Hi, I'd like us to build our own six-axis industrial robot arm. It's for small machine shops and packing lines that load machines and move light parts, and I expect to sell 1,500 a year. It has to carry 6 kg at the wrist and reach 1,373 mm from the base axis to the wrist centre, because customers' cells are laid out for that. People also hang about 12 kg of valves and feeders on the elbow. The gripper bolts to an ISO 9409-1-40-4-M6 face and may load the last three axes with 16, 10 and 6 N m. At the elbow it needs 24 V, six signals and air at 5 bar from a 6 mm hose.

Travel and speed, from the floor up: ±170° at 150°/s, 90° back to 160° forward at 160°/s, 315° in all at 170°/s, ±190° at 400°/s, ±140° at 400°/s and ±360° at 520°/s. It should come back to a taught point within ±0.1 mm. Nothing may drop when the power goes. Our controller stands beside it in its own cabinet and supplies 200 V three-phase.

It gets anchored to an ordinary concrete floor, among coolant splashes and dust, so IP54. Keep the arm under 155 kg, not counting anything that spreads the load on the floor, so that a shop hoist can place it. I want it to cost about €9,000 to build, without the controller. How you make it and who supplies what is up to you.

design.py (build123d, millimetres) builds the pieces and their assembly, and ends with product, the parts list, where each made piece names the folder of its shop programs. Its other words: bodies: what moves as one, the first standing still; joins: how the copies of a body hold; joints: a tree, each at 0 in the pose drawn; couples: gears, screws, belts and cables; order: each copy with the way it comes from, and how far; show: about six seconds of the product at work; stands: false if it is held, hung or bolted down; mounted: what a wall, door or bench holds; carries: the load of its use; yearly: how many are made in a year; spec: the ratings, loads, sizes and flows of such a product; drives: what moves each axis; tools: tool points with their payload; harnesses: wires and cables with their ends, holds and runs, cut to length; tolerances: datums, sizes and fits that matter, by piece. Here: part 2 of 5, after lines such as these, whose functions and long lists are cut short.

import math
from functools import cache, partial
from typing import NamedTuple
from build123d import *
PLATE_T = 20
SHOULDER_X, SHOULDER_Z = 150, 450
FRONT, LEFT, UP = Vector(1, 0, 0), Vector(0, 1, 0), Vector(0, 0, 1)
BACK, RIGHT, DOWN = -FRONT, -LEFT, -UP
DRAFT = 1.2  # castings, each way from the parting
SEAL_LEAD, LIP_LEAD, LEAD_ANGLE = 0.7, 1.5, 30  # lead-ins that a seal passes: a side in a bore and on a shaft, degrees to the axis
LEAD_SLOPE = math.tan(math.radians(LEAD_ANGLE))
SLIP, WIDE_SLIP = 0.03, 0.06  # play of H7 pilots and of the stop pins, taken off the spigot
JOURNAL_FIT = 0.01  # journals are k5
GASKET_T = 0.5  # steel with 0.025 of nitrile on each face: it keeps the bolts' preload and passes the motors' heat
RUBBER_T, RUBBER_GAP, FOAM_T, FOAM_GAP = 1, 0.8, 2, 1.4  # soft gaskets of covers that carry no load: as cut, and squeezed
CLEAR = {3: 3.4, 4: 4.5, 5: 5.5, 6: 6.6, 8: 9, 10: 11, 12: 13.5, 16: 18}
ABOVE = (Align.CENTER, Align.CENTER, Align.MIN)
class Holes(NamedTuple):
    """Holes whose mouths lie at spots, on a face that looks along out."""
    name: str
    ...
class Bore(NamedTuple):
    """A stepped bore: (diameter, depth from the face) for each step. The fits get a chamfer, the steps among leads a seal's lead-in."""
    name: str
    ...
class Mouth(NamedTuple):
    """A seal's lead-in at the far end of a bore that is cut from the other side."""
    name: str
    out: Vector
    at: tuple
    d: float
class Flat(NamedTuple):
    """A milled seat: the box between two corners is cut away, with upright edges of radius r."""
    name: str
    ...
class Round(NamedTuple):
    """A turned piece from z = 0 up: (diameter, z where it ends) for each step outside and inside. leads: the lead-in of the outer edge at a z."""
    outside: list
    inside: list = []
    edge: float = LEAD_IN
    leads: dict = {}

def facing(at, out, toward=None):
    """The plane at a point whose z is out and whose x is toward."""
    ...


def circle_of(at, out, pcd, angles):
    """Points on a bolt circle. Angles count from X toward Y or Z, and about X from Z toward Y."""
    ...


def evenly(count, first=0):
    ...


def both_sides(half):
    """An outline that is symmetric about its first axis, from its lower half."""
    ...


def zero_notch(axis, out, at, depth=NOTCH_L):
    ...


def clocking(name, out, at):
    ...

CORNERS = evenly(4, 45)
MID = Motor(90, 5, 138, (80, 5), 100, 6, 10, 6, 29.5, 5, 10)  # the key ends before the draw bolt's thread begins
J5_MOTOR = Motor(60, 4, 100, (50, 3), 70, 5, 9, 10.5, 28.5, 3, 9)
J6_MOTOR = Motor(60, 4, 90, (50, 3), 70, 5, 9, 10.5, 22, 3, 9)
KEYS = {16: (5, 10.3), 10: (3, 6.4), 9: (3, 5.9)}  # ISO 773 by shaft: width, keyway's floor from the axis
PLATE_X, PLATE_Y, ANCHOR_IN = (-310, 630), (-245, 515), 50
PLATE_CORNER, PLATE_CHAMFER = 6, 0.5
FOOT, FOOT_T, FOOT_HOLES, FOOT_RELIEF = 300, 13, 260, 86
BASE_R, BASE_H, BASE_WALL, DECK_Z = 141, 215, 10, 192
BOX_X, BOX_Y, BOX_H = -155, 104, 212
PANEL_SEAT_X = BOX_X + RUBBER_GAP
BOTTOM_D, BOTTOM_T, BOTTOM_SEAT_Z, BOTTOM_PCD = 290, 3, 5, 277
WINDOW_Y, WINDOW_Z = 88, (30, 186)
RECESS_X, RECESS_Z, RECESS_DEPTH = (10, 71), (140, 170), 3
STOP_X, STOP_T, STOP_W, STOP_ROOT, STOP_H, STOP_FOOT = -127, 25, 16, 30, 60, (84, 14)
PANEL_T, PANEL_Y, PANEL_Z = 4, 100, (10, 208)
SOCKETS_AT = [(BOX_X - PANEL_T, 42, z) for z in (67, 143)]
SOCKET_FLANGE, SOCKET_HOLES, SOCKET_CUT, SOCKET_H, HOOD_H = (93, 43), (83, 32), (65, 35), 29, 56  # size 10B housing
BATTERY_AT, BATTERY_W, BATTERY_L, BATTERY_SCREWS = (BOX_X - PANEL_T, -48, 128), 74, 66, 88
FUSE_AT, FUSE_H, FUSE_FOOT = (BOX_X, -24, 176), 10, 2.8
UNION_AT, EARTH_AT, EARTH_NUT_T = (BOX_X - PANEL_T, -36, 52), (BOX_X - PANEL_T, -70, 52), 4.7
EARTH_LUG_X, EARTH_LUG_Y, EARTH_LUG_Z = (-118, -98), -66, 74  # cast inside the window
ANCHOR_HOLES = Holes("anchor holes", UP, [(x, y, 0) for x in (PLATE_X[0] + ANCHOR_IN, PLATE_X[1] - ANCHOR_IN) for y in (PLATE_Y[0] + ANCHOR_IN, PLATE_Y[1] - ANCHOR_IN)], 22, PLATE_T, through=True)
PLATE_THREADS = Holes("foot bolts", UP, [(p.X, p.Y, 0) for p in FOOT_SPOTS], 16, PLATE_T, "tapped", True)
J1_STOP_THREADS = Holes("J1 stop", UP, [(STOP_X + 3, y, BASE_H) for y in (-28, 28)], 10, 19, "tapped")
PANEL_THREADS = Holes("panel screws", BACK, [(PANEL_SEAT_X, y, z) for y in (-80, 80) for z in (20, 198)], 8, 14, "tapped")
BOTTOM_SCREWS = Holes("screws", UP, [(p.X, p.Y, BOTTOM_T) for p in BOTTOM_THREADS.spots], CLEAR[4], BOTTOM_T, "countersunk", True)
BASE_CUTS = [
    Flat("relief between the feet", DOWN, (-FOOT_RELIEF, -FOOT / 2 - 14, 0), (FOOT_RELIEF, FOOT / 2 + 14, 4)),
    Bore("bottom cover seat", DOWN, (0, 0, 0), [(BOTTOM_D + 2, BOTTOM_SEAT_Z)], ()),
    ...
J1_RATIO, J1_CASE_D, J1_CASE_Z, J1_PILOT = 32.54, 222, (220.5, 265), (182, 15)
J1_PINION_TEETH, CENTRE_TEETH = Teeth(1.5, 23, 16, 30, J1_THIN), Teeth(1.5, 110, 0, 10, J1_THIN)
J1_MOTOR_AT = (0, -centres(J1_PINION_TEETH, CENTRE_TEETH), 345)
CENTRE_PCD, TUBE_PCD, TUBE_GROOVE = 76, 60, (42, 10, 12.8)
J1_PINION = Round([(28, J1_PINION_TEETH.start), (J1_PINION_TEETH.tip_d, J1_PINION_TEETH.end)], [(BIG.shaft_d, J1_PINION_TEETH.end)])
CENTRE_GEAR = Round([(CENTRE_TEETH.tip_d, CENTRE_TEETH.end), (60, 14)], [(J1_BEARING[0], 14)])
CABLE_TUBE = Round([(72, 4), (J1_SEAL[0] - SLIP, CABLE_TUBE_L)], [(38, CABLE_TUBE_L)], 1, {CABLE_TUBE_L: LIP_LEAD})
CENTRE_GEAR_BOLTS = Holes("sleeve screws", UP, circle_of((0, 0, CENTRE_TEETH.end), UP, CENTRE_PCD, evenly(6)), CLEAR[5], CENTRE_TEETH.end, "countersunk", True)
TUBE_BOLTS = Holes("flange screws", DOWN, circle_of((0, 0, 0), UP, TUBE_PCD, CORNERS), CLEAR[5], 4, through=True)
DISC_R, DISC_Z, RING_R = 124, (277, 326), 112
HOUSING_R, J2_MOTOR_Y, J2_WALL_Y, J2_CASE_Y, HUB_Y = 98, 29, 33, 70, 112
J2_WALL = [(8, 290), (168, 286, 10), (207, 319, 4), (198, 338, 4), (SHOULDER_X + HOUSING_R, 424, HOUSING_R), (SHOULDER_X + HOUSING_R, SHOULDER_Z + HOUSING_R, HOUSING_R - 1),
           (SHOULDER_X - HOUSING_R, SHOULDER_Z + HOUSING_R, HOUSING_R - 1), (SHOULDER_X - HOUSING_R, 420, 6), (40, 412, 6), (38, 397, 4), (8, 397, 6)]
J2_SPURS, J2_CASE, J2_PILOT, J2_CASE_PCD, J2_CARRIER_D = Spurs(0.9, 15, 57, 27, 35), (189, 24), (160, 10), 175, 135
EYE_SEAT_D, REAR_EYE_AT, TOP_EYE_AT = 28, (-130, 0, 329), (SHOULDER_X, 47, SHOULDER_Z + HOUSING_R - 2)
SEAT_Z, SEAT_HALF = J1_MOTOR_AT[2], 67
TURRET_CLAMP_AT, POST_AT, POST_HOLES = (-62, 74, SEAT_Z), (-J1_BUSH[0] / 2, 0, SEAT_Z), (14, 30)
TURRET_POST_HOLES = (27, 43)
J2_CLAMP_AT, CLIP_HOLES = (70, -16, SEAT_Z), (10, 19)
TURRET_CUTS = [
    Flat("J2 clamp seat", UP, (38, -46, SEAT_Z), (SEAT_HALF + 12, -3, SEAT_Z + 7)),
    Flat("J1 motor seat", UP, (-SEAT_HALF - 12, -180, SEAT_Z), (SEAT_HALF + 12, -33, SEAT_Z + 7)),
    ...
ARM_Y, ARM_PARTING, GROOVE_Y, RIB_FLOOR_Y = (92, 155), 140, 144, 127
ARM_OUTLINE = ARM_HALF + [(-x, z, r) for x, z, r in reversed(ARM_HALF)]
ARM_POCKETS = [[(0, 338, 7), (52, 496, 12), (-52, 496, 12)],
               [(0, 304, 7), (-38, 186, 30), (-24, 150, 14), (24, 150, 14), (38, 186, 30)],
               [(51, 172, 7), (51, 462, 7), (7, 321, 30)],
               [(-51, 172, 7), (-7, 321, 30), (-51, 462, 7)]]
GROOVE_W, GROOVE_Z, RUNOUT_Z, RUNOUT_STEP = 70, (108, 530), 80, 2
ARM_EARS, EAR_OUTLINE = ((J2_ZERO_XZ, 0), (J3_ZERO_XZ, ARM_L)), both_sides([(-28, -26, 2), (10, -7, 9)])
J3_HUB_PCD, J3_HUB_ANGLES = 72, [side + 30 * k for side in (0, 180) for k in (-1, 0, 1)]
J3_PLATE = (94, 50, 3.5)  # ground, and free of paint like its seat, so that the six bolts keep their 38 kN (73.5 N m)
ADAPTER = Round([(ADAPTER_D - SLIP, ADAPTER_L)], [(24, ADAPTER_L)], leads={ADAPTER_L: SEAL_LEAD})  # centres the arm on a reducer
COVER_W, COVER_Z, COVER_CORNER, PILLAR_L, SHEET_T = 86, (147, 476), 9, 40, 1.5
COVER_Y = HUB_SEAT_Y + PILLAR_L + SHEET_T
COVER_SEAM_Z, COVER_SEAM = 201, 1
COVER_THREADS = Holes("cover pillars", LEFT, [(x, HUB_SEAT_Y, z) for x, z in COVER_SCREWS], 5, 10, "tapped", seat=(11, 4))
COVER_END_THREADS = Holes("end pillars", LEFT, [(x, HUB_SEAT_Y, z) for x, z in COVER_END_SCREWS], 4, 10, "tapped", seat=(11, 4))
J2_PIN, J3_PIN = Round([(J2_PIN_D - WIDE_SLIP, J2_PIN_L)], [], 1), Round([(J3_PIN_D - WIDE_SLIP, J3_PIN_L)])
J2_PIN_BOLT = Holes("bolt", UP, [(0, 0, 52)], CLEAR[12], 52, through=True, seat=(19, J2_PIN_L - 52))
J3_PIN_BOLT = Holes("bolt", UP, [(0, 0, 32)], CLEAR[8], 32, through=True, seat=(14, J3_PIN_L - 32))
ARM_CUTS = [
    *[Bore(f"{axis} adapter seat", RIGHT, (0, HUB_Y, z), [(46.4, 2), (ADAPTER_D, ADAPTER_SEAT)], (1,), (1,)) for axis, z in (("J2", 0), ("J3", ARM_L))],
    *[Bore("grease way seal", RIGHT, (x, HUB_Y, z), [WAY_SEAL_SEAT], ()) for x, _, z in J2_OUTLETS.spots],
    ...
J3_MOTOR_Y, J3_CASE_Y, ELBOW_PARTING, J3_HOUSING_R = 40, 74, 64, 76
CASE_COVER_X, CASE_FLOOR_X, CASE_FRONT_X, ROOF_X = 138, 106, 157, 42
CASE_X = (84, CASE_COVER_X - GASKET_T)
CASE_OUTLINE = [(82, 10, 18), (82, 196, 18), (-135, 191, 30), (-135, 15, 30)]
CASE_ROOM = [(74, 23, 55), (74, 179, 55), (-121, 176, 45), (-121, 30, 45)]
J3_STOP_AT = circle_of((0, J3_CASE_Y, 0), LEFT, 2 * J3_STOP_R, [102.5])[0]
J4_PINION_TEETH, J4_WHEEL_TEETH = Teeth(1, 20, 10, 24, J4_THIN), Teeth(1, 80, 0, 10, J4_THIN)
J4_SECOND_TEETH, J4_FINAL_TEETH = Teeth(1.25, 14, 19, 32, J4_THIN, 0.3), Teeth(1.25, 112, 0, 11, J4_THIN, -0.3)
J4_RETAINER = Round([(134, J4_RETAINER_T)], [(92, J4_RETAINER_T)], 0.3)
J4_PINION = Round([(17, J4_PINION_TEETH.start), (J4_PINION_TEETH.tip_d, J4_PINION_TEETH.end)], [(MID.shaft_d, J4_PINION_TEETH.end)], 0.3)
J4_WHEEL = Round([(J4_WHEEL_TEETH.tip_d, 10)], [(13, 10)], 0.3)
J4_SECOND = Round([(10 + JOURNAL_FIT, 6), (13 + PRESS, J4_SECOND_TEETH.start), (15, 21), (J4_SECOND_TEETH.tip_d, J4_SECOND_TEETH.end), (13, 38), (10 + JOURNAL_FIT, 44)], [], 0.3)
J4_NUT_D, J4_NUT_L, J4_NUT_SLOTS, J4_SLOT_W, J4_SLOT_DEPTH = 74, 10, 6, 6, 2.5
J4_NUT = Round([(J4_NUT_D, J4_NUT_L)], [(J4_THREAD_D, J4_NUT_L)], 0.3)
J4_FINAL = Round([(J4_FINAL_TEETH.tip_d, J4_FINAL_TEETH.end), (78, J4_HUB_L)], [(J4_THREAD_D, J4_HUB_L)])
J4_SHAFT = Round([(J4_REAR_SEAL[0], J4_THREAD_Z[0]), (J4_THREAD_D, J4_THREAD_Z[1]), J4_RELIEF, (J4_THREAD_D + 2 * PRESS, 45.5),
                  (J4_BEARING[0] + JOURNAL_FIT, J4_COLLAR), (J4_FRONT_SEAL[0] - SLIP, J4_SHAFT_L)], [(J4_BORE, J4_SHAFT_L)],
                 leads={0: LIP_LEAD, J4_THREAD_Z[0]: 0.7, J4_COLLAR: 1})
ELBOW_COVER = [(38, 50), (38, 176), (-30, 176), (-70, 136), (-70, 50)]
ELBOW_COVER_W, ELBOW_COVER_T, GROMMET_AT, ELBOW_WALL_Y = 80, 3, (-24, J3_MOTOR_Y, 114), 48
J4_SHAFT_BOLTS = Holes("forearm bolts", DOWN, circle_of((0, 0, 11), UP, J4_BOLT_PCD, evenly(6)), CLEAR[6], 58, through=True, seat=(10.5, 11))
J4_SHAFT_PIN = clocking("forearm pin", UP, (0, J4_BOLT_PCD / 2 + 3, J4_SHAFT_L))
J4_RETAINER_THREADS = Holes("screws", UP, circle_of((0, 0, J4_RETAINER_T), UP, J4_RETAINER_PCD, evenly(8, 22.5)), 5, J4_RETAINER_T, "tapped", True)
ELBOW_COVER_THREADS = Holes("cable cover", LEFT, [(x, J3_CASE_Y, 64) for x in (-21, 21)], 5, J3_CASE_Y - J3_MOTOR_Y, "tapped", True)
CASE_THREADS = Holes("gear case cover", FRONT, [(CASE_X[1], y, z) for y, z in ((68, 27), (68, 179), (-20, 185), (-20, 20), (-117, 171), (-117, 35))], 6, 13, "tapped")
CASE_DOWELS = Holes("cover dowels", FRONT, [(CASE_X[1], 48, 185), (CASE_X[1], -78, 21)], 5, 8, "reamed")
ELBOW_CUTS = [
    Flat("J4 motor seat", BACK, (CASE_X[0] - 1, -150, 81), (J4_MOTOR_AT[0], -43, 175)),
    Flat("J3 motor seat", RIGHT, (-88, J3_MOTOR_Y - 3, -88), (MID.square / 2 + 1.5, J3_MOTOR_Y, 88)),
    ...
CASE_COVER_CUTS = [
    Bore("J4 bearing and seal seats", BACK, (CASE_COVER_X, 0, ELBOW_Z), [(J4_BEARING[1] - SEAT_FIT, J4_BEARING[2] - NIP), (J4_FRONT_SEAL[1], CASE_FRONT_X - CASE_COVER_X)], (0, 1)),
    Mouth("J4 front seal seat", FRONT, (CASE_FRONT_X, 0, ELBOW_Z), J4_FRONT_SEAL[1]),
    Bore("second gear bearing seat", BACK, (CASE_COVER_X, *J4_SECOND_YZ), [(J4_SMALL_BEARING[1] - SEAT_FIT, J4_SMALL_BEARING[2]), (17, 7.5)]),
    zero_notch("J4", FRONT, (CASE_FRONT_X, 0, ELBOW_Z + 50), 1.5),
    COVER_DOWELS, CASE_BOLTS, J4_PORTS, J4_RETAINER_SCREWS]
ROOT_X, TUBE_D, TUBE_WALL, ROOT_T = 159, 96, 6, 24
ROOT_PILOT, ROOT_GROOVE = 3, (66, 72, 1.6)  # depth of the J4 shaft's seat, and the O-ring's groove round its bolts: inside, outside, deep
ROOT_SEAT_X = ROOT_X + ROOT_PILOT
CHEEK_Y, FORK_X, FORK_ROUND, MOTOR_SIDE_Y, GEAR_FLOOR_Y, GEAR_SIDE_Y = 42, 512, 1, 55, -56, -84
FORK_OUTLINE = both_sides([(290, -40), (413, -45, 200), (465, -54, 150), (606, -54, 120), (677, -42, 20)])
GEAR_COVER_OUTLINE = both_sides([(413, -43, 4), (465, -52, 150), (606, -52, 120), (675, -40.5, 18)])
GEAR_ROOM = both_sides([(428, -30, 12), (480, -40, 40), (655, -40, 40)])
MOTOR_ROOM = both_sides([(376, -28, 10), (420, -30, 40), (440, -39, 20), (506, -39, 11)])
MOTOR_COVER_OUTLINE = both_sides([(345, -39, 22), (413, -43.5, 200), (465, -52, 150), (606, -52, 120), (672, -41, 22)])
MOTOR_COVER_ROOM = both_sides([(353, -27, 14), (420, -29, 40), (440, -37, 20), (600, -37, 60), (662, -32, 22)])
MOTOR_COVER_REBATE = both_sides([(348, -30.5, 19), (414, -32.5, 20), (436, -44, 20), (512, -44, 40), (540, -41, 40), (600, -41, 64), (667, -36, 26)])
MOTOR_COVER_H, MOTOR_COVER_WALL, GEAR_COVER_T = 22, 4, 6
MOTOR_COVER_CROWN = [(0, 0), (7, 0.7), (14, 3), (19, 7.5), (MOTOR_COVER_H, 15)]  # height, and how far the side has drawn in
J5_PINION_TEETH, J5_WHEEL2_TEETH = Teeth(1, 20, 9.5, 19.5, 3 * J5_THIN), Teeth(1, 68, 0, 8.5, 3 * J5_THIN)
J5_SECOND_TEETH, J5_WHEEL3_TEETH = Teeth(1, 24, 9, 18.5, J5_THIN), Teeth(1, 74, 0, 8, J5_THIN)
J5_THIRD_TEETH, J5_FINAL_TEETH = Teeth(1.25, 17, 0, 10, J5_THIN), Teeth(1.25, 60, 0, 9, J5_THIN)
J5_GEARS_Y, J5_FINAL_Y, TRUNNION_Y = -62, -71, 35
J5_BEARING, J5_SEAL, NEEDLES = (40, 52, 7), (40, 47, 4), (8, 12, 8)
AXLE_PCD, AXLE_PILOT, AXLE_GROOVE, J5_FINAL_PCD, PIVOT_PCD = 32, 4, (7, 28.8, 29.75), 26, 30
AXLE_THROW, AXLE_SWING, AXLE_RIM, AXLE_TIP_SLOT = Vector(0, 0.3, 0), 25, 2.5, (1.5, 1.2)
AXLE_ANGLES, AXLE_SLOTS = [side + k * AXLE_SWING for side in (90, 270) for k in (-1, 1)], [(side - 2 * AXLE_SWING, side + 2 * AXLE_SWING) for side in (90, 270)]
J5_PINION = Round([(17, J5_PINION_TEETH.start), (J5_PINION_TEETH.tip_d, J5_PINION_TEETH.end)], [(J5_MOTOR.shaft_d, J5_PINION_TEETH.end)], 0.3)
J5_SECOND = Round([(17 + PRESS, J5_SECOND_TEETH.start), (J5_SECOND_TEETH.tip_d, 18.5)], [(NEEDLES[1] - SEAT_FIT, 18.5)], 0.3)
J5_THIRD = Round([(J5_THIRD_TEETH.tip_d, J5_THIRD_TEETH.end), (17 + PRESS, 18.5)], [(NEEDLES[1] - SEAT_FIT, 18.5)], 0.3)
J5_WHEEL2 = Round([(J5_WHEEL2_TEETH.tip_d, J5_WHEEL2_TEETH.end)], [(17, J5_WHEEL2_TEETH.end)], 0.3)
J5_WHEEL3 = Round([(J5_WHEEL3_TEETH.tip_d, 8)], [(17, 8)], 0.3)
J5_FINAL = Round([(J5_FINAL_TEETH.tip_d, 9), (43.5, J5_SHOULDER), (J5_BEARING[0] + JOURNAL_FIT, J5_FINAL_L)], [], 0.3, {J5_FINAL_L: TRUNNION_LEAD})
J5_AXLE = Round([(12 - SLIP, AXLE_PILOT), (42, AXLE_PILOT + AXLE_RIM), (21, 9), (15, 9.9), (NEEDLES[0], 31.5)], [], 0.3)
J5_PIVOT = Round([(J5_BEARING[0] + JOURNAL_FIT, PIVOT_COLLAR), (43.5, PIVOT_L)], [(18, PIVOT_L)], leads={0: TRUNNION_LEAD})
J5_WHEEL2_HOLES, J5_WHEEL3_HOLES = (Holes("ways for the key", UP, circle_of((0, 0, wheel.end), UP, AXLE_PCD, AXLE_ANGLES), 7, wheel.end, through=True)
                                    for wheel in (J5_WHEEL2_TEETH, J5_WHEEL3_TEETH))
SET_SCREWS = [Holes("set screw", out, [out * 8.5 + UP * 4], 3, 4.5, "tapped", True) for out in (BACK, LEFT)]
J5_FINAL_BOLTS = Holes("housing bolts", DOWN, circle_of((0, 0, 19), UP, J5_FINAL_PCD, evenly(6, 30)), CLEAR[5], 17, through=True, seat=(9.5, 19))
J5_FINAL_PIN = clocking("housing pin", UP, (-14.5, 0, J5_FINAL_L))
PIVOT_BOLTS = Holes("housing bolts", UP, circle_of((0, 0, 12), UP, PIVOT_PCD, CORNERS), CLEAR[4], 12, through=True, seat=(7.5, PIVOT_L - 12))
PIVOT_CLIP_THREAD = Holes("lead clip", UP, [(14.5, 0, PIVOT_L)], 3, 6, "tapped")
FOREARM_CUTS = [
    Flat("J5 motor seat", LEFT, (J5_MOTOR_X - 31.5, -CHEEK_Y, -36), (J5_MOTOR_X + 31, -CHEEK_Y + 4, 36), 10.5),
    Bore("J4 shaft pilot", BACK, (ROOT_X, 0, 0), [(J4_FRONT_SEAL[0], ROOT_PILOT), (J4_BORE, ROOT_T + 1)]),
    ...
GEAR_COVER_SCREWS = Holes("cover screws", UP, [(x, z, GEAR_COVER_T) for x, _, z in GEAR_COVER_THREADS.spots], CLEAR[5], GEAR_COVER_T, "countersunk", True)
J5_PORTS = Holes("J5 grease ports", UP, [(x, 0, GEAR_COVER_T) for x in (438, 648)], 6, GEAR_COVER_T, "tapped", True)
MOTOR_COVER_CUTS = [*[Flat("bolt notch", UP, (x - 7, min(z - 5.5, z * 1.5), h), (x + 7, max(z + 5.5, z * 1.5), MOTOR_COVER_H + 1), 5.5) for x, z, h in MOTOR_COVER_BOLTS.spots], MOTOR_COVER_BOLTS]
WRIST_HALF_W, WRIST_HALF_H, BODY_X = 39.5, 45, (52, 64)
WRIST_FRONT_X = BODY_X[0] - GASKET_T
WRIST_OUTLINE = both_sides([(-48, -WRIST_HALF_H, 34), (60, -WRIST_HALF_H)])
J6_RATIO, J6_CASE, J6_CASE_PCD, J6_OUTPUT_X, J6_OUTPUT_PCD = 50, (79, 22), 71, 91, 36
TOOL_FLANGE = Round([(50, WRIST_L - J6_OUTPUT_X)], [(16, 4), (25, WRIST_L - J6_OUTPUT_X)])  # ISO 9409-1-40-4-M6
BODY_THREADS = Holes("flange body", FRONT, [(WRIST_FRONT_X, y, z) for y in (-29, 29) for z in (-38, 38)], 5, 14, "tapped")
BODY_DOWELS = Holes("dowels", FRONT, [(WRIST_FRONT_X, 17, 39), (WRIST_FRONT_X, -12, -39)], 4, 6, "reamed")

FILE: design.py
WRIST_CUTS = [
    Bore("final gear pilot", RIGHT, (0, -WRIST_HALF_W, 0), [(J5_BEARING[0] + JOURNAL_FIT + SLIP, WRIST_HALF_W - TRUNNION_Y)]),
    Bore("pivot pilot and cable way", LEFT, (0, WRIST_HALF_W, 0), [(J5_BEARING[0] + JOURNAL_FIT + SLIP, WRIST_HALF_W - TRUNNION_Y), (18, 14)]),
    Holes("final gear", RIGHT, circle_of((0, -TRUNNION_Y, 0), LEFT, J5_FINAL_PCD, evenly(6, 30)), 5, 10.5, "tapped", True),
    Holes("pivot", LEFT, circle_of((0, TRUNNION_Y, 0), LEFT, PIVOT_PCD, CORNERS), 4, 10.5, "tapped", True),
    clocking("final gear pin", RIGHT, (J5_FINAL_PIN.spots[0][0], -TRUNNION_Y, 0)),
    zero_notch("J5", LEFT, (0, WRIST_HALF_W, WRIST_HALF_H - 0.5)),
    BODY_THREADS, BODY_DOWELS]
BODY_T = BODY_X[1] - BODY_X[0]
BODY_BOLTS = Holes("housing bolts", FRONT, [(BODY_X[1], y, z) for _, y, z in BODY_THREADS.spots], CLEAR[5], BODY_T, through=True)
J6_CASE_THREADS = Holes("J6 reducer", FRONT, circle_of((BODY_X[1], 0, 0), FRONT, J6_CASE_PCD, evenly(6)), 4, BODY_T, "tapped", True)
J6_PORTS = [Holes("J6 grease port", out, [(sum(BODY_X) / 2, -10 * out.Z, WRIST_HALF_H * out.Z)], 6, 8, "tapped", passage=24) for out in (UP, DOWN)]  # inlet and outlet
FLANGE_BODY_CUTS = [
    Bore("motor and reducer pilot", FRONT, (BODY_X[1], 0, 0), [(J6_MOTOR.pilot[0], BODY_T)]),
    Holes("J6 motor", FRONT, circle_of((BODY_X[1], 0, 0), FRONT, J6_MOTOR.pcd, CORNERS), 5, BODY_T, "tapped", True),
    Holes("dowels", FRONT, [(BODY_X[1], y, z) for _, y, z in BODY_DOWELS.spots], 4, BODY_T, "reamed", True),
    zero_notch("J6", FRONT, (BODY_X[1], 0, -WRIST_HALF_H)),
    BODY_BOLTS, J6_CASE_THREADS, *J6_PORTS]
TOOL_FLANGE_BOLTS = Holes("reducer screws", UP, circle_of((0, 0, 5), UP, J6_OUTPUT_PCD, evenly(8, 22.5)), CLEAR[3], 5, through=True, seat=(6, 4))
TOOL_FLANGE_DOWEL = Holes("reducer dowel", UP, [(0, J6_OUTPUT_PCD / 2, 9)], 4, 9, "reamed", True)
TOOL_FLANGE_CUTS = [Holes("tool bolts", UP, circle_of((0, 0, 9), UP, 40, CORNERS), 6, 9, "tapped", True),
                    Holes("tool pin", UP, [(20, 0, 9)], 6, 9, "reamed", True), zero_notch("J6", UP, (-25.5, 0, 9), 3), TOOL_FLANGE_BOLTS, TOOL_FLANGE_DOWEL]


class Angle(NamedTuple):
    """A bent strip: its foot lies along -x on z = 0, its leg rises (or drops) at x = 0, and a toe for the cable tie runs on along +x."""
    t: float
    width: float
    foot: float
    leg: float
    holes: tuple
    screw: int
    toe: float = 0


TIE_BACK, TIE_W, TIE_NOTCH = 5.5, 5, 1.5  # a notch in each edge keeps the tie on its strip: from the tip, wide, deep
BASE_POST, TURRET_POST = Angle(3, 20, 40, 125, POST_HOLES, 5), Angle(3, 20, 52, 62, TURRET_POST_HOLES, 5)
ELBOW_POST = Angle(2, 12, 37, 43, POST_HOLES, 5, 20)
FOREARM_POST, CABLE_CLAMP = Angle(2, 16, 24, -58, CLIP_HOLES, 3, 14), Angle(1.5, 8, 24, 12.5, CLIP_HOLES, 3, 14)
J6_CLAMP = CABLE_CLAMP._replace(leg=11.5)  # low enough for the sleeved leads under the motor cover
BASE_POST_AT = (BOX_X, -12, 42)


# ================================================================ sketches and features
def corner_arcs(corners):
    """For each corner (a, b, radius) of an outline: where its rounding starts, its middle and its end."""
    points, arcs = [Vector(c[0], c[1]) for c in corners], []
    for k, (p, corner) in enumerate(zip(points, corners)):
        r = corner[2] if len(corner) > 2 else 0
        u, v = (points[k - 1] - p).normalized(), (points[(k + 1) % len(points)] - p).normalized()
        half = math.acos(u.dot(v)) / 2
        arcs.append((p + u * (r / math.tan(half)), p + (u + v).normalized() * (r / math.sin(half) - r), p + v * (r / math.tan(half))))
    return arcs


def outline(corners):
    """A sketch through corners (a, b) or (a, b, radius)."""
    clockwise = sum(p[0] * q[1] - q[0] * p[1] for p, q in zip(corners, [*corners[1:], corners[0]])) < 0
    arcs = corner_arcs(corners[::-1] if clockwise else corners)
    with BuildSketch() as sketch:
        with BuildLine():
            for (start, middle, end), following in zip(arcs, arcs[1:] + arcs[:1]):
                if (end - start).length > 1e-6:
                    ThreePointArc(start, middle, end)
                if (following[0] - end).length > 1e-6:
                    Line(end, following[0])
        make_face()
    return sketch.sketch


def inset(corners, by):
    """The corners of a counter-clockwise outline, drawn in."""
    points, moved = [Vector(c[0], c[1]) for c in corners], []
    for k, (p, corner) in enumerate(zip(points, corners)):
        u, v = (points[k - 1] - p).normalized(), (points[(k + 1) % len(points)] - p).normalized()
        q = p + (u + v) * (by / v.cross(u).Z)
        moved.append((q.X, q.Y, corner[2] - by * math.copysign(1, v.cross(u).Z)))
    return moved


def oblong(a0, a1, b0, b1, r=0):
    return [(a0, b0, r), (a1, b0, r), (a1, b1, r), (a0, b1, r)]


def octagon(across):
    with BuildSketch() as sketch:
        RegularPolygon(across / 2, 8, major_radius=False, rotation=22.5)
        fillet(sketch.vertices(), across / 20)
    return sketch.sketch


def drafted(corners, parting, *ends, draft=DRAFT, mode=Mode.ADD):
    """A side outline (x, z) drawn with draft from y = parting to each end."""
    for end in ends:
        with BuildPart() as half:
            extrude(outline(corners if end < parting else [(x, -z, *r) for x, z, *r in corners]), abs(end - parting), taper=draft)
        add(facing((0, parting, 0), RIGHT if end < parting else LEFT) * half.part, mode=mode)


def drafted_block(corners, parting, *ends):
    with BuildPart() as block:
        drafted(corners, parting, *ends)
    return block.part


def drum(at, out, d, length, mode=Mode.ADD):
    with Locations(facing(at, out)):
        Cylinder(d / 2, length, align=ABOVE, mode=mode)


def disc(d, z0, z1, mode=Mode.ADD):
    drum((0, 0, z0), UP, d, z1 - z0, mode)


def ring(inner, outer, z0, z1, mode=Mode.ADD):
    revolve(Plane.XZ * outline(oblong(inner / 2, outer / 2, z0, z1)), Axis.Z, mode=mode)


def boss(at, out, d, length, draft=DRAFT, mode=Mode.ADD):
    with Locations(facing(at, out)):
        Cone(d / 2, d / 2 - length * math.tan(math.radians(draft)), length, align=ABOVE, mode=mode)


def face_off(at, out):
    """Takes away all that lies beyond a machined face."""
    with Locations(facing(at, out)):
        Box(2000, 2000, 200, align=ABOVE, mode=Mode.SUBTRACT)


def sink_d(hole_d):
    """The countersink for an ISO 10642 head in a clearance hole."""
    return round(2.24 * next(m for m, d in CLEAR.items() if d == hole_d), 1)


def section_of(feature):
    """Half the section (radius, z) of a hole or bore, with its mouth at z = 0."""
    if isinstance(feature, Bore):
        points, z = [], 0
        for k, (d, depth) in enumerate(feature.steps):
            lead, angle = feature.lead_in(k)
            points += [(d / 2 + lead, z), (d / 2, z - lead / math.tan(math.radians(angle)))] if lead else [(d / 2, z)]
            z = -depth
            points.append((d / 2, z))
    elif isinstance(feature, Mouth):
        points = [(feature.d / 2 + SEAL_LEAD, 0), (feature.d / 2 - SEAL_LEAD, -2 * SEAL_LEAD / LEAD_SLOPE)]
    else:
        r = feature.d / 2
        points = [(feature.seat[0] / 2, feature.seat[1]), (feature.seat[0] / 2, 0)] if feature.seat else []
        points += [(sink_d(feature.d) / 2, 0), (r, r - sink_d(feature.d) / 2)] if feature.kind == "countersunk" else [(r, 0)]
        points.append((r, -feature.depth))
        if feature.drill_depth > feature.depth:
            points += [(feature.drill_d / 2, -feature.depth), (feature.drill_d / 2, -feature.drill_depth)]
    return [(0, points[0][1]), *points, (0, points[-1][1])]


def machine(*features):
    """Cuts seats, bores and holes into the piece that is being built."""
    for feature in features:
        if isinstance(feature, Flat):
            plane = facing((Vector(feature.low) + Vector(feature.high)) / 2, feature.out)
            a, b, h = (abs(v) for v in plane.to_local_coords(Vector(feature.high)))
            extrude(plane * outline(oblong(-a, a, -b, b, feature.r)), h, both=True, mode=Mode.SUBTRACT)
            continue
        with BuildPart() as cutter:
            revolve(Plane.XZ * outline(section_of(feature)), Axis.Z)
        with Locations(*[facing(p, feature.out) for p in (feature.spots if isinstance(feature, Holes) else [feature.at])]):
            add(cutter.part, mode=Mode.SUBTRACT)


def contour(shape, inside=False):
    """The line (radius, z) along turned steps, with a chamfer or a lead-in on each proud edge."""
    steps, way, leads = (shape.inside, -1, {}) if inside else (shape.outside, 1, shape.leads)
    points, start = [], 0

    def broken(r, z, size, along):
        if size <= 0:
            return [(r, z)]
        wide, long = (leads[z], leads[z] / LEAD_SLOPE) if z in leads else (size, size)
        return [(r - way * wide, z), (r, z + along * long)][::along]

    for k, (d, end) in enumerate(steps):
        low, high = (min(shape.edge, way * (d - steps[n][0]) / 4) if 0 <= n < len(steps) else shape.edge for n in (k - 1, k + 1))
        points += broken(d / 2, start, low, 1) + broken(d / 2, end, high, -1)
        start = end
    return points


def turn(shape):
    inside = contour(shape, True) or [(0, 0), (0, shape.outside[-1][1])]
    revolve(Plane.XZ * outline(contour(shape) + inside[::-1]), Axis.Z)


def cut_teeth(teeth):
    """Involute teeth of 20 degrees, the first on +x."""
    m, pressure = teeth.module, math.radians(20)
    pitch_r = m * teeth.count / 2
    base_r, root_r, tip_r = pitch_r * math.cos(pressure), pitch_r + m * (teeth.shift - 1.25), teeth.tip_d / 2 + 0.1
    thickness = m * (math.pi / 2 + 2 * teeth.shift * math.tan(pressure)) - teeth.thin

    def flank(r, side):
        roll = math.acos(min(base_r / r, 1))
        half_tooth = thickness / (2 * pitch_r) + math.tan(pressure) - pressure - math.tan(roll) + roll
        a = math.pi / teeth.count + side * (math.pi / teeth.count - half_tooth)
        return r * math.cos(a), r * math.sin(a)

    foot_r = max(base_r, root_r)
    with BuildSketch() as gap:
        with BuildLine():
            for side in (-1, 1):
                ThreePointArc(*[flank(r, side) for r in (foot_r, (foot_r + tip_r) / 2, tip_r)])
                if foot_r > root_r:
                    Line(flank(root_r, side), flank(foot_r, side))
            for r in (root_r, tip_r):
                Line(flank(r, -1), flank(r, 1)) if r == root_r else RadiusArc(flank(r, -1), flank(r, 1), -r)
        make_face()
    with BuildPart() as cutter:
        extrude(Plane.XY.offset(teeth.start) * gap.sketch, teeth.end - teeth.start, dir=UP)
    with PolarLocations(0, teeth.count):
        add(cutter.part, mode=Mode.SUBTRACT)


def cut_keyway(shaft_d, length):
    width, floor = KEYS[shaft_d]
    extrude(outline(oblong(0, floor, -width / 2, width / 2)), length, mode=Mode.SUBTRACT)


# ================================================================ castings
@cache
def base_skin():
    with BuildPart() as recesses:
        for side in (-1, 1):
            for x0, x1 in (RECESS_X, [-x for x in RECESS_X[::-1]]):
                drafted(oblong(x0, x1, *RECESS_Z, 7), side * BASE_R, side * 110, draft=2)
        disc(2 * (BASE_R - RECESS_DEPTH), 0, BASE_H, Mode.SUBTRACT)
    with BuildPart() as skin:
        drafted(oblong(-FOOT / 2 - 3, FOOT / 2 + 3, -10, FOOT_T + 5, 4), 0, -FOOT / 2, FOOT / 2)
        extrude(outline(oblong(-FOOT / 2 - 4, FOOT / 2 + 4, -FOOT / 2 - 1, FOOT / 2 + 1, 16)), 30, both=True, mode=Mode.INTERSECT)
        revolve(Plane.XZ * outline([(0, -10), (BASE_R + 8, -10), (BASE_R + 8, FOOT_T + 1.5), (BASE_R, FOOT_T + 6, 8), (BASE_R, BASE_H), (0, BASE_H)]), Axis.Z)
        drafted(oblong(BOX_X - 10, -60, -10, BOX_H, 4), 0, -BOX_Y, BOX_Y)
        face_off((0, 0, 0), DOWN)
        face_off((PANEL_SEAT_X, 0, 0), BACK)
        add(recesses.part, mode=Mode.SUBTRACT)
    return skin.part


@cache
def base_room():
    """The hollow of the base, open below and toward the panel"""
    with BuildPart() as room:
        disc(2 * (BASE_R - BASE_WALL), -40, DECK_Z)
        fillet(room.edges().sort_by(Axis.Z)[-1], 10)
        drafted(oblong(BOX_X - 40, -60, *WINDOW_Z, 6), 0, -WINDOW_Y, WINDOW_Y)
        drafted(oblong(*EARTH_LUG_X, WINDOW_Z[0] - 4, EARTH_LUG_Z, 3), -WINDOW_Y - 2, EARTH_LUG_Y, mode=Mode.SUBTRACT)
    return room.part


def make_base():
    with BuildPart() as base:
        add(base_skin())
        add(base_room(), mode=Mode.SUBTRACT)
        machine(*BASE_CUTS)
    return base.part


@cache
def turret_skin():
    with BuildPart() as skin:
        revolve(Plane.XZ * outline([(0, DISC_Z[0] - 1), (DISC_R, DISC_Z[0] - 1), (DISC_R, DISC_Z[1] + 1, 12), (0, DISC_Z[1] + 1)]), Axis.Z)
        add(drafted_block(oblong(-140, 140, *DISC_Z), 0, -130, 130), mode=Mode.INTERSECT)
        disc(2 * RING_R, J1_CASE_Z[1], DISC_Z[0] + 6)
        drafted(oblong(-SEAT_HALF - 2, SEAT_HALF + 2, 320, SEAT_Z + 5, 5), 0, J1_MOTOR_AT[1] - SEAT_HALF, 36)  # J1 motor seat
        drafted(oblong(-34, 34, 278, 330, 8), 0, -135)  # pinion room
        drafted(oblong(-92, -32, 310, SEAT_Z + 4, 4), 0, 82)  # clamp pad
        drafted(oblong(-148, -104, 306, REAR_EYE_AT[2] + 3, 2.5), 0, -18, 18)  # lifting lug
        fillet(skin.edges(Select.NEW), 3)
        drafted([(90, 276.5), (144, 276.5, 3), (147, 284, 3), (168, 284, 8), (182, 310, 6), (132, 312, 10), (116, 324, 6), (90, 324)], 0, -24, 40)  # nose
        drafted(J2_WALL, J2_WALL_Y, J2_CASE_Y - 3)
        boss((SHOULDER_X, J2_CASE_Y - 6, SHOULDER_Z), LEFT, J2_CASE[0] + 3, 6)
        boss((SHOULDER_X, J2_WALL_Y + 2, SHOULDER_Z), RIGHT, 176, J2_WALL_Y + 2 - J2_MOTOR_Y)
        fillet(skin.edges(Select.NEW), 3)
    return skin.part


def make_turret():
    with BuildPart() as turret:
        add(turret_skin())
        machine(*TURRET_CUTS)
    return turret.part


@cache
def lower_arm_skin():
    inner, outer = ARM_Y
    with BuildPart() as runout:
        drafted(oblong(-GROOVE_W / 2 - 1, GROOVE_W / 2 + 1, RUNOUT_Z, COVER_Z[0], 12), outer, GROOVE_Y + RUNOUT_STEP, draft=6)
        fillet(runout.faces().sort_by(Axis.Y)[0].edges(), 3)
    with BuildPart() as skin:
        drafted(ARM_OUTLINE, ARM_PARTING, outer)
        fillet(skin.faces().sort_by(Axis.Y)[-1].edges(), 10)
        drafted(ARM_OUTLINE, ARM_PARTING, inner)
        fillet(skin.faces().sort_by(Axis.Y)[0].edges(), 4)
        for relief in ([(HUB_Y, -100), (HUB_Y, 102), (inner - 1, 109), (inner - 1, -100)], [(HUB_Y, 700), (inner - 1, 700), (inner - 1, 420), (HUB_Y, 500)]):
            extrude(Plane.YZ * outline(relief), 100, both=True, mode=Mode.SUBTRACT)  # the hubs stand back for the reducers
        for pocket in ARM_POCKETS:
            drafted(pocket, inner - 1, RIB_FLOOR_Y - 5 * bool(pocket[0][0]), draft=2, mode=Mode.SUBTRACT)
        drafted(oblong(-GROOVE_W / 2 - 1, GROOVE_W / 2 + 1, *GROOVE_Z, 12), outer, GROOVE_Y, draft=6, mode=Mode.SUBTRACT)
        boss((0, outer, 0), RIGHT, 126, outer - GROOVE_Y, 8, Mode.SUBTRACT)
        boss((0, GROOVE_Y, 0), LEFT, 82, 8, 8)
        fillet(skin.faces().filter_by(Axis.Y).filter_by_position(Axis.Y, HUB_Y + 1, GROOVE_Y + 1).edges(), 3)
        add(runout.part, mode=Mode.SUBTRACT)
        for pin, hub in ARM_EARS:
            out = Vector(pin).normalized()
            ear = [(Vector(pin) + out * a + UP.cross(out) * b, r) for a, b, r in EAR_OUTLINE]
            drafted([(p.X, p.Y + hub, r) for p, r in ear], ARM_PARTING, HUB_Y, GROOVE_Y)
    return skin.part


def make_lower_arm():
    with BuildPart() as arm:
        add(lower_arm_skin())
        machine(*ARM_CUTS)
    return arm.part


@cache
def elbow_skin():
    with BuildPart() as skin:
        extrude(Plane.YZ.offset(CASE_X[0] - 1) * outline(CASE_OUTLINE), CASE_X[1] - CASE_X[0] + 1)
        add(drafted_block(oblong(CASE_X[0], 160, -10, 215), ELBOW_PARTING, -140, 90), mode=Mode.INTERSECT)
        drafted(oblong(93, 119, 50, 150, 4), -130, -139)  # equipment pad
        fillet(skin.edges(Select.NEW), 3)
        boss((0, ELBOW_PARTING, 0), LEFT, 2 * J3_HOUSING_R, J3_CASE_Y - ELBOW_PARTING)
        boss((0, ELBOW_PARTING, 0), RIGHT, 2 * J3_HOUSING_R, ELBOW_PARTING - J3_MOTOR_Y + 2)
        drafted([(40, -63), (130, 12), (100, 30), (100, 186), (ROOF_X, 184, 6), (ROOF_X, 50)], ELBOW_PARTING, ELBOW_WALL_Y, J3_CASE_Y - 3)  # side wall and gusset
        fillet(skin.edges(Select.NEW), 3)
        drafted(oblong(ROOF_X + 1, 96, 172, 183.5, 4), ELBOW_PARTING, -40)  # roof
        drafted(oblong(J3_STOP_AT.X - 17, J3_STOP_AT.X + 17, 50, J3_STOP_AT.Z + 15, 14), ELBOW_PARTING, 44, J3_CASE_Y)  # stop lug
        fillet(skin.edges(Select.NEW), 3)
    return skin.part


@cache
def elbow_room():
    """The J4 gear room"""
    with BuildPart() as room:
        extrude(Plane.YZ.offset(CASE_FLOOR_X) * outline(CASE_ROOM), 45)
        fillet(room.faces().sort_by(Axis.X)[0].edges(), 3)
    return room.part


def make_elbow_casing():
    with BuildPart() as casing:
        add(elbow_skin())
        add(elbow_room(), mode=Mode.SUBTRACT)
        machine(*ELBOW_CUTS)
    return casing.part


@cache
def gear_case_cover_skin():
    with BuildPart() as plate:
        extrude(outline(CASE_OUTLINE), CASE_FRONT_X - CASE_COVER_X, taper=2)
        fillet(plate.faces().sort_by(Axis.Z)[-1].edges(), 2)
    return Plane.YZ.offset(CASE_COVER_X) * plate.part


def make_gear_case_cover():
    with BuildPart() as cover:
        add(gear_case_cover_skin())
        machine(*CASE_COVER_CUTS)
    return cover.part


@cache
def forearm_skin():
    plan = [(295, 20), (295, -22), (398, GEAR_SIDE_Y), (700, GEAR_SIDE_Y), (700, MOTOR_SIDE_Y), (340, MOTOR_SIDE_Y)]
    with BuildPart() as skin:
        drafted(FORK_OUTLINE, 0, GEAR_SIDE_Y - 2, MOTOR_SIDE_Y + 2)
        extrude(outline(plan), 60, both=True, mode=Mode.INTERSECT)
        drum((ROOT_X, 0, 0), FRONT, TUBE_D, 290)
        fillet(skin.edges(Select.NEW), 6)
    return skin.part


@cache
def forearm_room():
    """The tube's bore and the room of the J5 motor, open to the left"""
    with BuildPart() as room:
        drum((ROOT_X + ROOT_T, 0, 0), FRONT, TUBE_D - 2 * TUBE_WALL - 1, 245)
        fillet(room.edges().filter_by(GeomType.CIRCLE), 8)
        extrude(Plane.XZ.offset(CHEEK_Y - 3) * outline(MOTOR_ROOM), -(CHEEK_Y + MOTOR_SIDE_Y))
        extrude(outline([(335, -30), (408, -71, 6), (421, -71, 4), (421, -30)]), 30, both=True)
    return room.part


@cache
def forearm_forked():
    with BuildPart() as forked:
        add(forearm_skin())
        extrude(outline(oblong(FORK_X, 700, -CHEEK_Y, CHEEK_Y, 6)), 60, both=True, mode=Mode.SUBTRACT)
        fillet(forked.edges(Select.NEW), FORK_ROUND)
    return forked.part


def make_forearm():
    inside, outside, depth = ROOT_GROOVE
    with BuildPart() as forearm:
        add(forearm_forked())
        add(forearm_room(), mode=Mode.SUBTRACT)
        extrude(Plane.XZ.offset(-GEAR_FLOOR_Y) * outline(GEAR_ROOM), 30, mode=Mode.SUBTRACT)
        machine(*FOREARM_CUTS)
        revolve(outline(oblong(ROOT_SEAT_X, ROOT_SEAT_X + depth, inside / 2, outside / 2)), Axis.X, mode=Mode.SUBTRACT)
    return forearm.part


@cache
def motor_cover_skin():
    with BuildPart() as skin:
        loft([Plane.XY.offset(z) * outline(inset(MOTOR_COVER_OUTLINE, by)) for z, by in MOTOR_COVER_CROWN])
    return skin.part


@cache
def motor_cover_room():
    with BuildPart() as room:
        extrude(outline(MOTOR_COVER_ROOM), MOTOR_COVER_H - MOTOR_COVER_WALL, taper=6)
        fillet(room.faces().sort_by(Axis.Z)[-1].edges(), 4)
    return room.part


def make_j5_motor_cover():
    with BuildPart() as cover:
        add(motor_cover_skin())
        add(motor_cover_room(), mode=Mode.SUBTRACT)
        extrude(outline(MOTOR_COVER_REBATE), FOAM_GAP, mode=Mode.SUBTRACT)
        machine(*MOTOR_COVER_CUTS)
    return cover.part


@cache
def wrist_skin():
    with BuildPart() as skin:
        drafted(WRIST_OUTLINE, 0, -WRIST_HALF_W, WRIST_HALF_W)
        face_off((WRIST_FRONT_X, 0, 0), FRONT)
    return skin.part

@cache
def wrist_room():
    """The room of the J6 motor"""
    with BuildPart() as room:
        extrude(Plane.YZ.offset(-41) * outline(oblong(-27, 27, -28, 28, 8)), 60)
        fillet(room.faces().sort_by(Axis.X)[0].edges(), 3)
        extrude(Plane.YZ.offset(17.5) * outline(oblong(-32, 32, -32, 32, 7)), 39)
        extrude(Plane.YZ.offset(-4) * outline(oblong(20, 31.5, -5, 5, 3)), 25)  # way of the motor's leads
    return room.part


def make_wrist_housing():
    with BuildPart() as housing:
        add(wrist_skin())
        add(wrist_room(), mode=Mode.SUBTRACT)
        machine(*WRIST_CUTS)
    return housing.part


# ================================================================ milled and turned pieces
BODY_OUTLINE = oblong(-WRIST_HALF_W, WRIST_HALF_W, -WRIST_HALF_H, WRIST_HALF_H, 4)


def make_wrist_flange_body():
    with BuildPart() as body:
        extrude(Plane.YZ.offset(BODY_X[0]) * outline(BODY_OUTLINE), BODY_T)
        machine(*FLANGE_BODY_CUTS)
    return body.part


def turned_piece(shape, teeth=None, keyed=False, holes=()):
    with BuildPart() as piece:
        turn(shape)
        if teeth:
            cut_teeth(teeth)
        if keyed:
            cut_keyway(*shape.inside[0])
        machine(*holes)
    return piece.part


def make_cable_tube():
    with BuildPart() as tube:
        turn(CABLE_TUBE)
        ring(TUBE_GROOVE[0], 50, *TUBE_GROOVE[1:], Mode.SUBTRACT)
        machine(TUBE_BOLTS)
    return tube.part


def make_j1_pinion():
    return turned_piece(J1_PINION, J1_PINION_TEETH, keyed=True)


def make_j1_centre_gear():
    return turned_piece(CENTRE_GEAR, CENTRE_TEETH, holes=[CENTRE_GEAR_BOLTS])


def make_hub_adapter():
    return turned_piece(ADAPTER)


def make_j2_stop_pin():
    return turned_piece(J2_PIN, holes=[J2_PIN_BOLT])


def make_j3_stop_pin():
    return turned_piece(J3_PIN, holes=[J3_PIN_BOLT])


def make_j4_pinion():
    return turned_piece(J4_PINION, J4_PINION_TEETH, keyed=True)


def make_j4_second_gear():
    return turned_piece(J4_WHEEL, J4_WHEEL_TEETH)


def make_j4_pinion_shaft():
    return turned_piece(J4_SECOND, J4_SECOND_TEETH)


def make_j4_final_gear():
    return turned_piece(J4_FINAL, J4_FINAL_TEETH)


def make_j4_hollow_shaft():
    return turned_piece(J4_SHAFT, holes=[J4_SHAFT_BOLTS, J4_SHAFT_PIN])


def make_j4_bearing_nut():
    with BuildPart() as ring_nut:
        turn(J4_NUT)
        with BuildSketch(Plane.XY.offset(J4_NUT_L)):
            with PolarLocations(J4_NUT_D / 2, J4_NUT_SLOTS):
                Rectangle(2 * J4_SLOT_W, J4_SLOT_W)
        extrude(amount=-J4_SLOT_DEPTH, mode=Mode.SUBTRACT)
    return ring_nut.part


def make_j4_bearing_retainer():
    return turned_piece(J4_RETAINER, holes=[J4_RETAINER_THREADS])


def make_j5_pinion():
    return turned_piece(J5_PINION, J5_PINION_TEETH, keyed=True, holes=SET_SCREWS)


def make_j5_second_gear():
    return turned_piece(J5_WHEEL2, J5_WHEEL2_TEETH, holes=[J5_WHEEL2_HOLES])


def make_j5_second_pinion():
    return turned_piece(J5_SECOND, J5_SECOND_TEETH)


def make_j5_third_gear():
    return turned_piece(J5_WHEEL3, J5_WHEEL3_TEETH, holes=[J5_WHEEL3_HOLES])


def make_j5_third_pinion():
    return turned_piece(J5_THIRD, J5_THIRD_TEETH)


def make_j5_final_gear():
    return turned_piece(J5_FINAL, J5_FINAL_TEETH, holes=[J5_FINAL_BOLTS, J5_FINAL_PIN])


def make_j5_gear_axle():
    journal, length = J5_AXLE.outside[-1]
    with BuildPart() as pin:
        turn(Round([(journal, length)], [], J5_AXLE.edge))
        ring(AXLE_GROOVE[0], 10, *AXLE_GROOVE[1:], Mode.SUBTRACT)  # for DIN 6799
        slab(AXLE_TIP_SLOT[0], 10, length - AXLE_TIP_SLOT[1], length, 0, Mode.SUBTRACT)
    with BuildPart() as axle:
        turn(J5_AXLE._replace(outside=J5_AXLE.outside[:-1]))
        add(Pos(AXLE_THROW) * pin.part)
        with BuildSketch():
            for start, stop in AXLE_SLOTS:
                SlotArc(Edge.make_circle(AXLE_PCD / 2, start_angle=start, end_angle=stop), CLEAR[5])
        extrude(amount=length, mode=Mode.SUBTRACT)
    return axle.part


def make_j5_hollow_pivot():
    return turned_piece(J5_PIVOT, holes=[PIVOT_BOLTS, PIVOT_CLIP_THREAD])


def make_tool_flange():
    return turned_piece(TOOL_FLANGE, holes=TOOL_FLANGE_CUTS)


# ================================================================ plate, sheet and gaskets
def floor_plate_blank():
    with BuildPart() as blank:
        extrude(outline(oblong(*PLATE_X, *PLATE_Y, PLATE_CORNER)), -PLATE_T)
        machine(ANCHOR_HOLES)
    return blank.part


def make_floor_plate():
    with BuildPart() as plate:
        add(floor_plate_blank())
        chamfer(plate.faces().filter_by(Axis.Z).edges(), PLATE_CHAMFER)
        machine(PLATE_THREADS)
    return plate.part


STOP_OUTLINE = both_sides([(0, -STOP_FOOT[0] / 2), (STOP_FOOT[1], -STOP_FOOT[0] / 2, 2), (STOP_FOOT[1], -STOP_ROOT / 2, 5), (STOP_H - 15, -STOP_W / 2, 10), (STOP_H, -STOP_W / 2, 2)])
STOP_HOLES = Holes("bolts", FRONT, [(STOP_FOOT[1], y, STOP_T / 2 + x - STOP_X) for x, y, _ in J1_STOP_THREADS.spots], CLEAR[10], STOP_FOOT[1], through=True)


def make_j1_stop():
    with BuildPart() as stop:
        extrude(outline(STOP_OUTLINE), STOP_T)
        machine(STOP_HOLES)
    return stop.part


SOCKET_THREADS = Holes("sockets", BACK, [(x, y + a * SOCKET_HOLES[0] / 2, z + b * SOCKET_HOLES[1] / 2) for x, y, z in SOCKETS_AT for a in (-1, 1) for b in (-1, 1)], 4, PANEL_T, "tapped", True)
BATTERY_THREADS = Holes("battery box", BACK, circle_of(BATTERY_AT, FRONT, BATTERY_SCREWS, (0, 180)), 4, PANEL_T, "tapped", True)
BASE_POST_SCREWS = Holes("cable post", BACK, [(BOX_X - PANEL_T, BASE_POST_AT[1], BASE_POST_AT[2] + z) for z in BASE_POST.holes], CLEAR[5], PANEL_T, through=True)
PANEL_CUTS = [Holes("fuse", BACK, [Vector(FUSE_AT) + BACK * PANEL_T], 3, PANEL_T, "tapped", True), SOCKET_THREADS, BATTERY_THREADS, BASE_POST_SCREWS, Holes("earth stud", BACK, [EARTH_AT], 5, PANEL_T, "tapped", True)]


def panel_blank():
    with BuildSketch() as blank:
        add(outline(oblong(-PANEL_Y, PANEL_Y, *PANEL_Z, 6)))
        with Locations(*[p[1:] for p in SOCKETS_AT]):
            RectangleRounded(*SOCKET_CUT, 2, mode=Mode.SUBTRACT)
        with Locations(BATTERY_AT[1:]):
            RectangleRounded(BATTERY_W + 1, BATTERY_W + 1, 6, mode=Mode.SUBTRACT)
        with Locations(UNION_AT[1:]):
            Circle(6.25, mode=Mode.SUBTRACT)
        with Locations(*[p[1:] for p in PANEL_THREADS.spots]):
            Circle(CLEAR[PANEL_THREADS.d] / 2, mode=Mode.SUBTRACT)
    return blank.sketch


def make_connector_panel():
    with BuildPart() as panel:
        extrude(Plane.YZ.offset(BOX_X - PANEL_T) * panel_blank(), PANEL_T)
        machine(*PANEL_CUTS)
    return panel.part


def make_j3_bolt_plate():
    with BuildPart() as plate:
        with BuildSketch():
            Circle(J3_PLATE[0] / 2)
            Circle(J3_PLATE[1] / 2, mode=Mode.SUBTRACT)
            with Locations(*circle_of((0, 0, 0), UP, J3_HUB_PCD, J3_HUB_ANGLES)):
                Circle(CLEAR[10] / 2, mode=Mode.SUBTRACT)
        extrude(amount=J3_PLATE[2])
    return plate.part


COVER_H = COVER_Y - ARM_Y[1] - 1
COVER_FLAT = COVER_W / 2 - 2 * SHEET_T


class Channel(NamedTuple):
    """A part of the arm's cover, from the seam to the tip of its tongue. Its outer face lies on z = 0, y runs up the arm."""
    seam: float
    tip: float

    @property
    def root(self):
        return self.tip - math.copysign(COVER_CORNER, self.tip - self.seam)

    @property
    def sides(self):
        return sorted((self.seam, self.root))

    @property
    def tongue(self):
        return [(-COVER_FLAT, self.root), (COVER_CORNER - COVER_FLAT, self.tip), (COVER_FLAT - COVER_CORNER, self.tip), (COVER_FLAT, self.root)]

    @property
    def holes(self):
        low, high = self.sides
        return [Holes("screw", DOWN, [(x, z, 0)], pillars.d + 1, SHEET_T) for pillars in (COVER_THREADS, COVER_END_THREADS) for x, _, z in pillars.spots if low < z < high]


ARM_COVER, CLAMP_COVER = Channel(COVER_SEAM_Z + COVER_SEAM, COVER_Z[1]), Channel(COVER_SEAM_Z, COVER_Z[0])


def channel(size):
    w, t, (low, high) = COVER_W / 2, SHEET_T, size.sides
    section = [(-w, COVER_H), (-w, 0, 2 * t), (w, 0, 2 * t), (w, COVER_H), (w - t, COVER_H), (w - t, t, t), (t - w, t, t), (t - w, COVER_H)]
    with BuildPart() as cover:
        extrude(Plane.XZ.offset(-high) * outline(section), high - low)
        extrude(outline(size.tongue), t)
        machine(*size.holes)
    return cover.part


def make_arm_cable_cover():
    return channel(ARM_COVER)


def make_arm_clamp_cover():
    return channel(CLAMP_COVER)


ELBOW_FLAPS = [(Vector(*ELBOW_COVER[k]), Vector(*ELBOW_COVER[k + 1])) for k in (1, 2)]
FLAP_GAP, GROMMET_D, GROMMET_HOLE = 1, 19, 30
FLAP_HOLES = [(27, 20.5), (58, 12.5)]  # tool socket and air union on the slanted flap: height, diameter


def elbow_cover_web():
    """The flat side of the elbow cover; the flaps' bends start at its two upper edges."""
    with BuildSketch() as web:
        add(outline(ELBOW_COVER))
        with Locations(GROMMET_AT[::2]):
            Circle(GROMMET_HOLE / 2, mode=Mode.SUBTRACT)
        with Locations(*[p[::2] for p in ELBOW_COVER_THREADS.spots]):
            Circle(CLEAR[5] / 2, mode=Mode.SUBTRACT)
    return web.sketch


def flap_spot(height):
    """A point on the outside of the slanted flap, and the way that it looks."""
    a, b = ELBOW_FLAPS[1]
    out = (b - a).normalized().cross(UP)
    return (a + b) / 2 + out * 2 * ELBOW_COVER_T + UP * height, out


def make_elbow_cable_cover():
    t = ELBOW_COVER_T
    section = [(-1, 0), (2 * t, 0, 2 * t), (2 * t, ELBOW_COVER_W), (t, ELBOW_COVER_W), (t, t, t), (-1, t)]
    with BuildPart() as cover:
        extrude(elbow_cover_web(), t)
        for a, b in ELBOW_FLAPS:
            along = (b - a).normalized()
            extrude(Plane(b - along * FLAP_GAP, x_dir=along.cross(UP), z_dir=-along) * outline(section), (b - a).length - 2 * FLAP_GAP)
        for height, d in FLAP_HOLES:
            at, out = flap_spot(height)
            with Locations(facing(at, out, UP)):
                Hole(d / 2, t)
    return cover.part


def bent_strip(size):
    t, h = size.t, size.leg
    inner = h - math.copysign(t, h)
    tip = [(0, inner, t), (size.toe, inner), (size.toe, h), (-t, h, 2 * t)] if size.toe else [(0, h), (-t, h)]
    if h > 0:
        section = [(-size.foot, 0), (0, 0, 2 * t), *tip, (-t, t, t), (-size.foot, t)]
    else:
        section = [(-size.foot, 0), (-t, 0, t), *tip[::-1], (0, t, 2 * t), (-size.foot, t)]
    with BuildPart() as strip:
        extrude(Plane.XZ * outline(section), size.width / 2, both=True)
        machine(Holes("screws", DOWN, [(-x, 0, 0) for x in size.holes], CLEAR[size.screw], t))
        x, z, long, high = (size.toe - TIE_BACK, h, TIE_W, 3 * t) if size.toe else (0, h - TIE_BACK, 3 * t, TIE_W)
        with Locations(*[(x, side * size.width / 2, z) for side in (-1, 1)]):
            Box(long, 2 * TIE_NOTCH, high, mode=Mode.SUBTRACT)
    return strip.part


def make_base_cable_post():
    return bent_strip(BASE_POST)


def make_turret_cable_post():
    return bent_strip(TURRET_POST)


def make_elbow_cable_post():
    return bent_strip(ELBOW_POST)


def make_forearm_cable_post():
    return bent_strip(FOREARM_POST)


def make_cable_clamp():
    return bent_strip(CABLE_CLAMP)


def make_j6_cable_clamp():
    return bent_strip(J6_CLAMP)


def make_j5_gear_cover():
    with BuildPart() as cover:
        extrude(outline(GEAR_COVER_OUTLINE), GEAR_COVER_T)
        machine(GEAR_COVER_SCREWS, J5_PORTS)
    return cover.part


def make_base_bottom_cover():
    with BuildPart() as cover:
        disc(BOTTOM_D, 0, BOTTOM_T)
        machine(BOTTOM_SCREWS)
    return cover.part


def round_outline(d):
    return oblong(-d / 2, d / 2, -d / 2, d / 2, d / 2)


def gasket(outside, inside, holes, t=GASKET_T):
    with BuildPart() as sheet:
        with BuildSketch():
            add(outline(outside))
            add(outline(inside), mode=Mode.SUBTRACT)
            for at, d in holes:
                with Locations(at):
                    Circle(d / 2, mode=Mode.SUBTRACT)
        extrude(amount=t)
    return sheet.part


def motor_gasket(motor):
    half = motor.square / 2
    return gasket(oblong(-half, half, -half, half, 6), round_outline(motor.pilot[0] + 1), [(p, CLEAR[motor.bolt]) for p in circle_of((0, 0, 0), UP, motor.pcd, CORNERS)])


def make_j3_motor_gasket():
    return motor_gasket(MID)


def make_wrist_motor_gasket():
    return motor_gasket(J5_MOTOR)


def make_motor_cover_gasket():
    return gasket(inset(MOTOR_COVER_REBATE, 0.3), MOTOR_COVER_ROOM, [], FOAM_T)


def make_bottom_cover_gasket():
    return gasket(round_outline(BOTTOM_D), round_outline(2 * (BASE_R - BASE_WALL)), [(p[:2], CLEAR[4]) for p in BOTTOM_SCREWS.spots], RUBBER_T)


def make_panel_gasket():
    return gasket(oblong(-PANEL_Y, PANEL_Y, *PANEL_Z, 6), oblong(-WINDOW_Y, WINDOW_Y, *WINDOW_Z, 2), [(p[1:], CLEAR[PANEL_THREADS.d]) for p in PANEL_THREADS.spots], RUBBER_T)


def make_gear_case_gasket():
    return gasket(CASE_OUTLINE, CASE_ROOM, [(p[1:], CLEAR[h.d]) for h in (CASE_THREADS, CASE_DOWELS) for p in h.spots])


def make_gear_cover_gasket():
    return gasket(GEAR_COVER_OUTLINE, GEAR_ROOM, [(p[:2], CLEAR[5]) for p in GEAR_COVER_SCREWS.spots])


def make_flange_body_gasket():
    return gasket(BODY_OUTLINE, oblong(-32, 32, -32, 32, 7), [(p[1:], CLEAR[h.d]) for h in (BODY_THREADS, BODY_DOWELS) for p in h.spots])


# ================================================================ bought parts
SCREW_HEADS = {3: (5.5, 2.5), 4: (7, 3), 5: (8.5, 4), 6: (10, 5), 8: (13, 6), 10: (16, 8), 12: (18, 10), 16: (24, 14)}  # head, key


@cache
def screw(standard, m, length):
    head, key = SCREW_HEADS[m]
    r, top = m / 2, {"ISO4762": m, "ISO7380": 0.55 * m, "ISO10642": 0, "ISO4026": 0, "ROD": 0}[standard]
    crown = {"ISO4762": [(r, 0), (head / 2, 0), (head / 2, 0.9 * m), (head / 2 - 0.08 * m, m)],
             "ISO7380": [(r, 0), (0.95 * m, 0), (0.95 * m, top, 0.47 * m)],
             "ISO10642": [(r, -0.62 * m), (1.12 * m, 0)]}.get(standard, [(r, 0)])
    with BuildPart() as piece:
        revolve(Plane.XZ * outline([(0, -length), (r - 0.5, -length), (r, 0.5 - length), *crown, (0, top)]), Axis.Z)
        if standard != "ROD":
            with BuildSketch(Plane.XY.offset(top)):
                RegularPolygon((key if standard == "ISO4762" else 0.55 * m) / 2, 6, major_radius=False)
            extrude(amount=-(0.55 if standard == "ISO4762" else 0.35) * m, mode=Mode.SUBTRACT)
    return piece.part


def washer(bore, outside, t):
    with BuildPart() as piece:
        ring(bore, outside, 0, t)
    return piece.part


def dowel(d, length):
    return turned_piece(Round([(d, length)]))
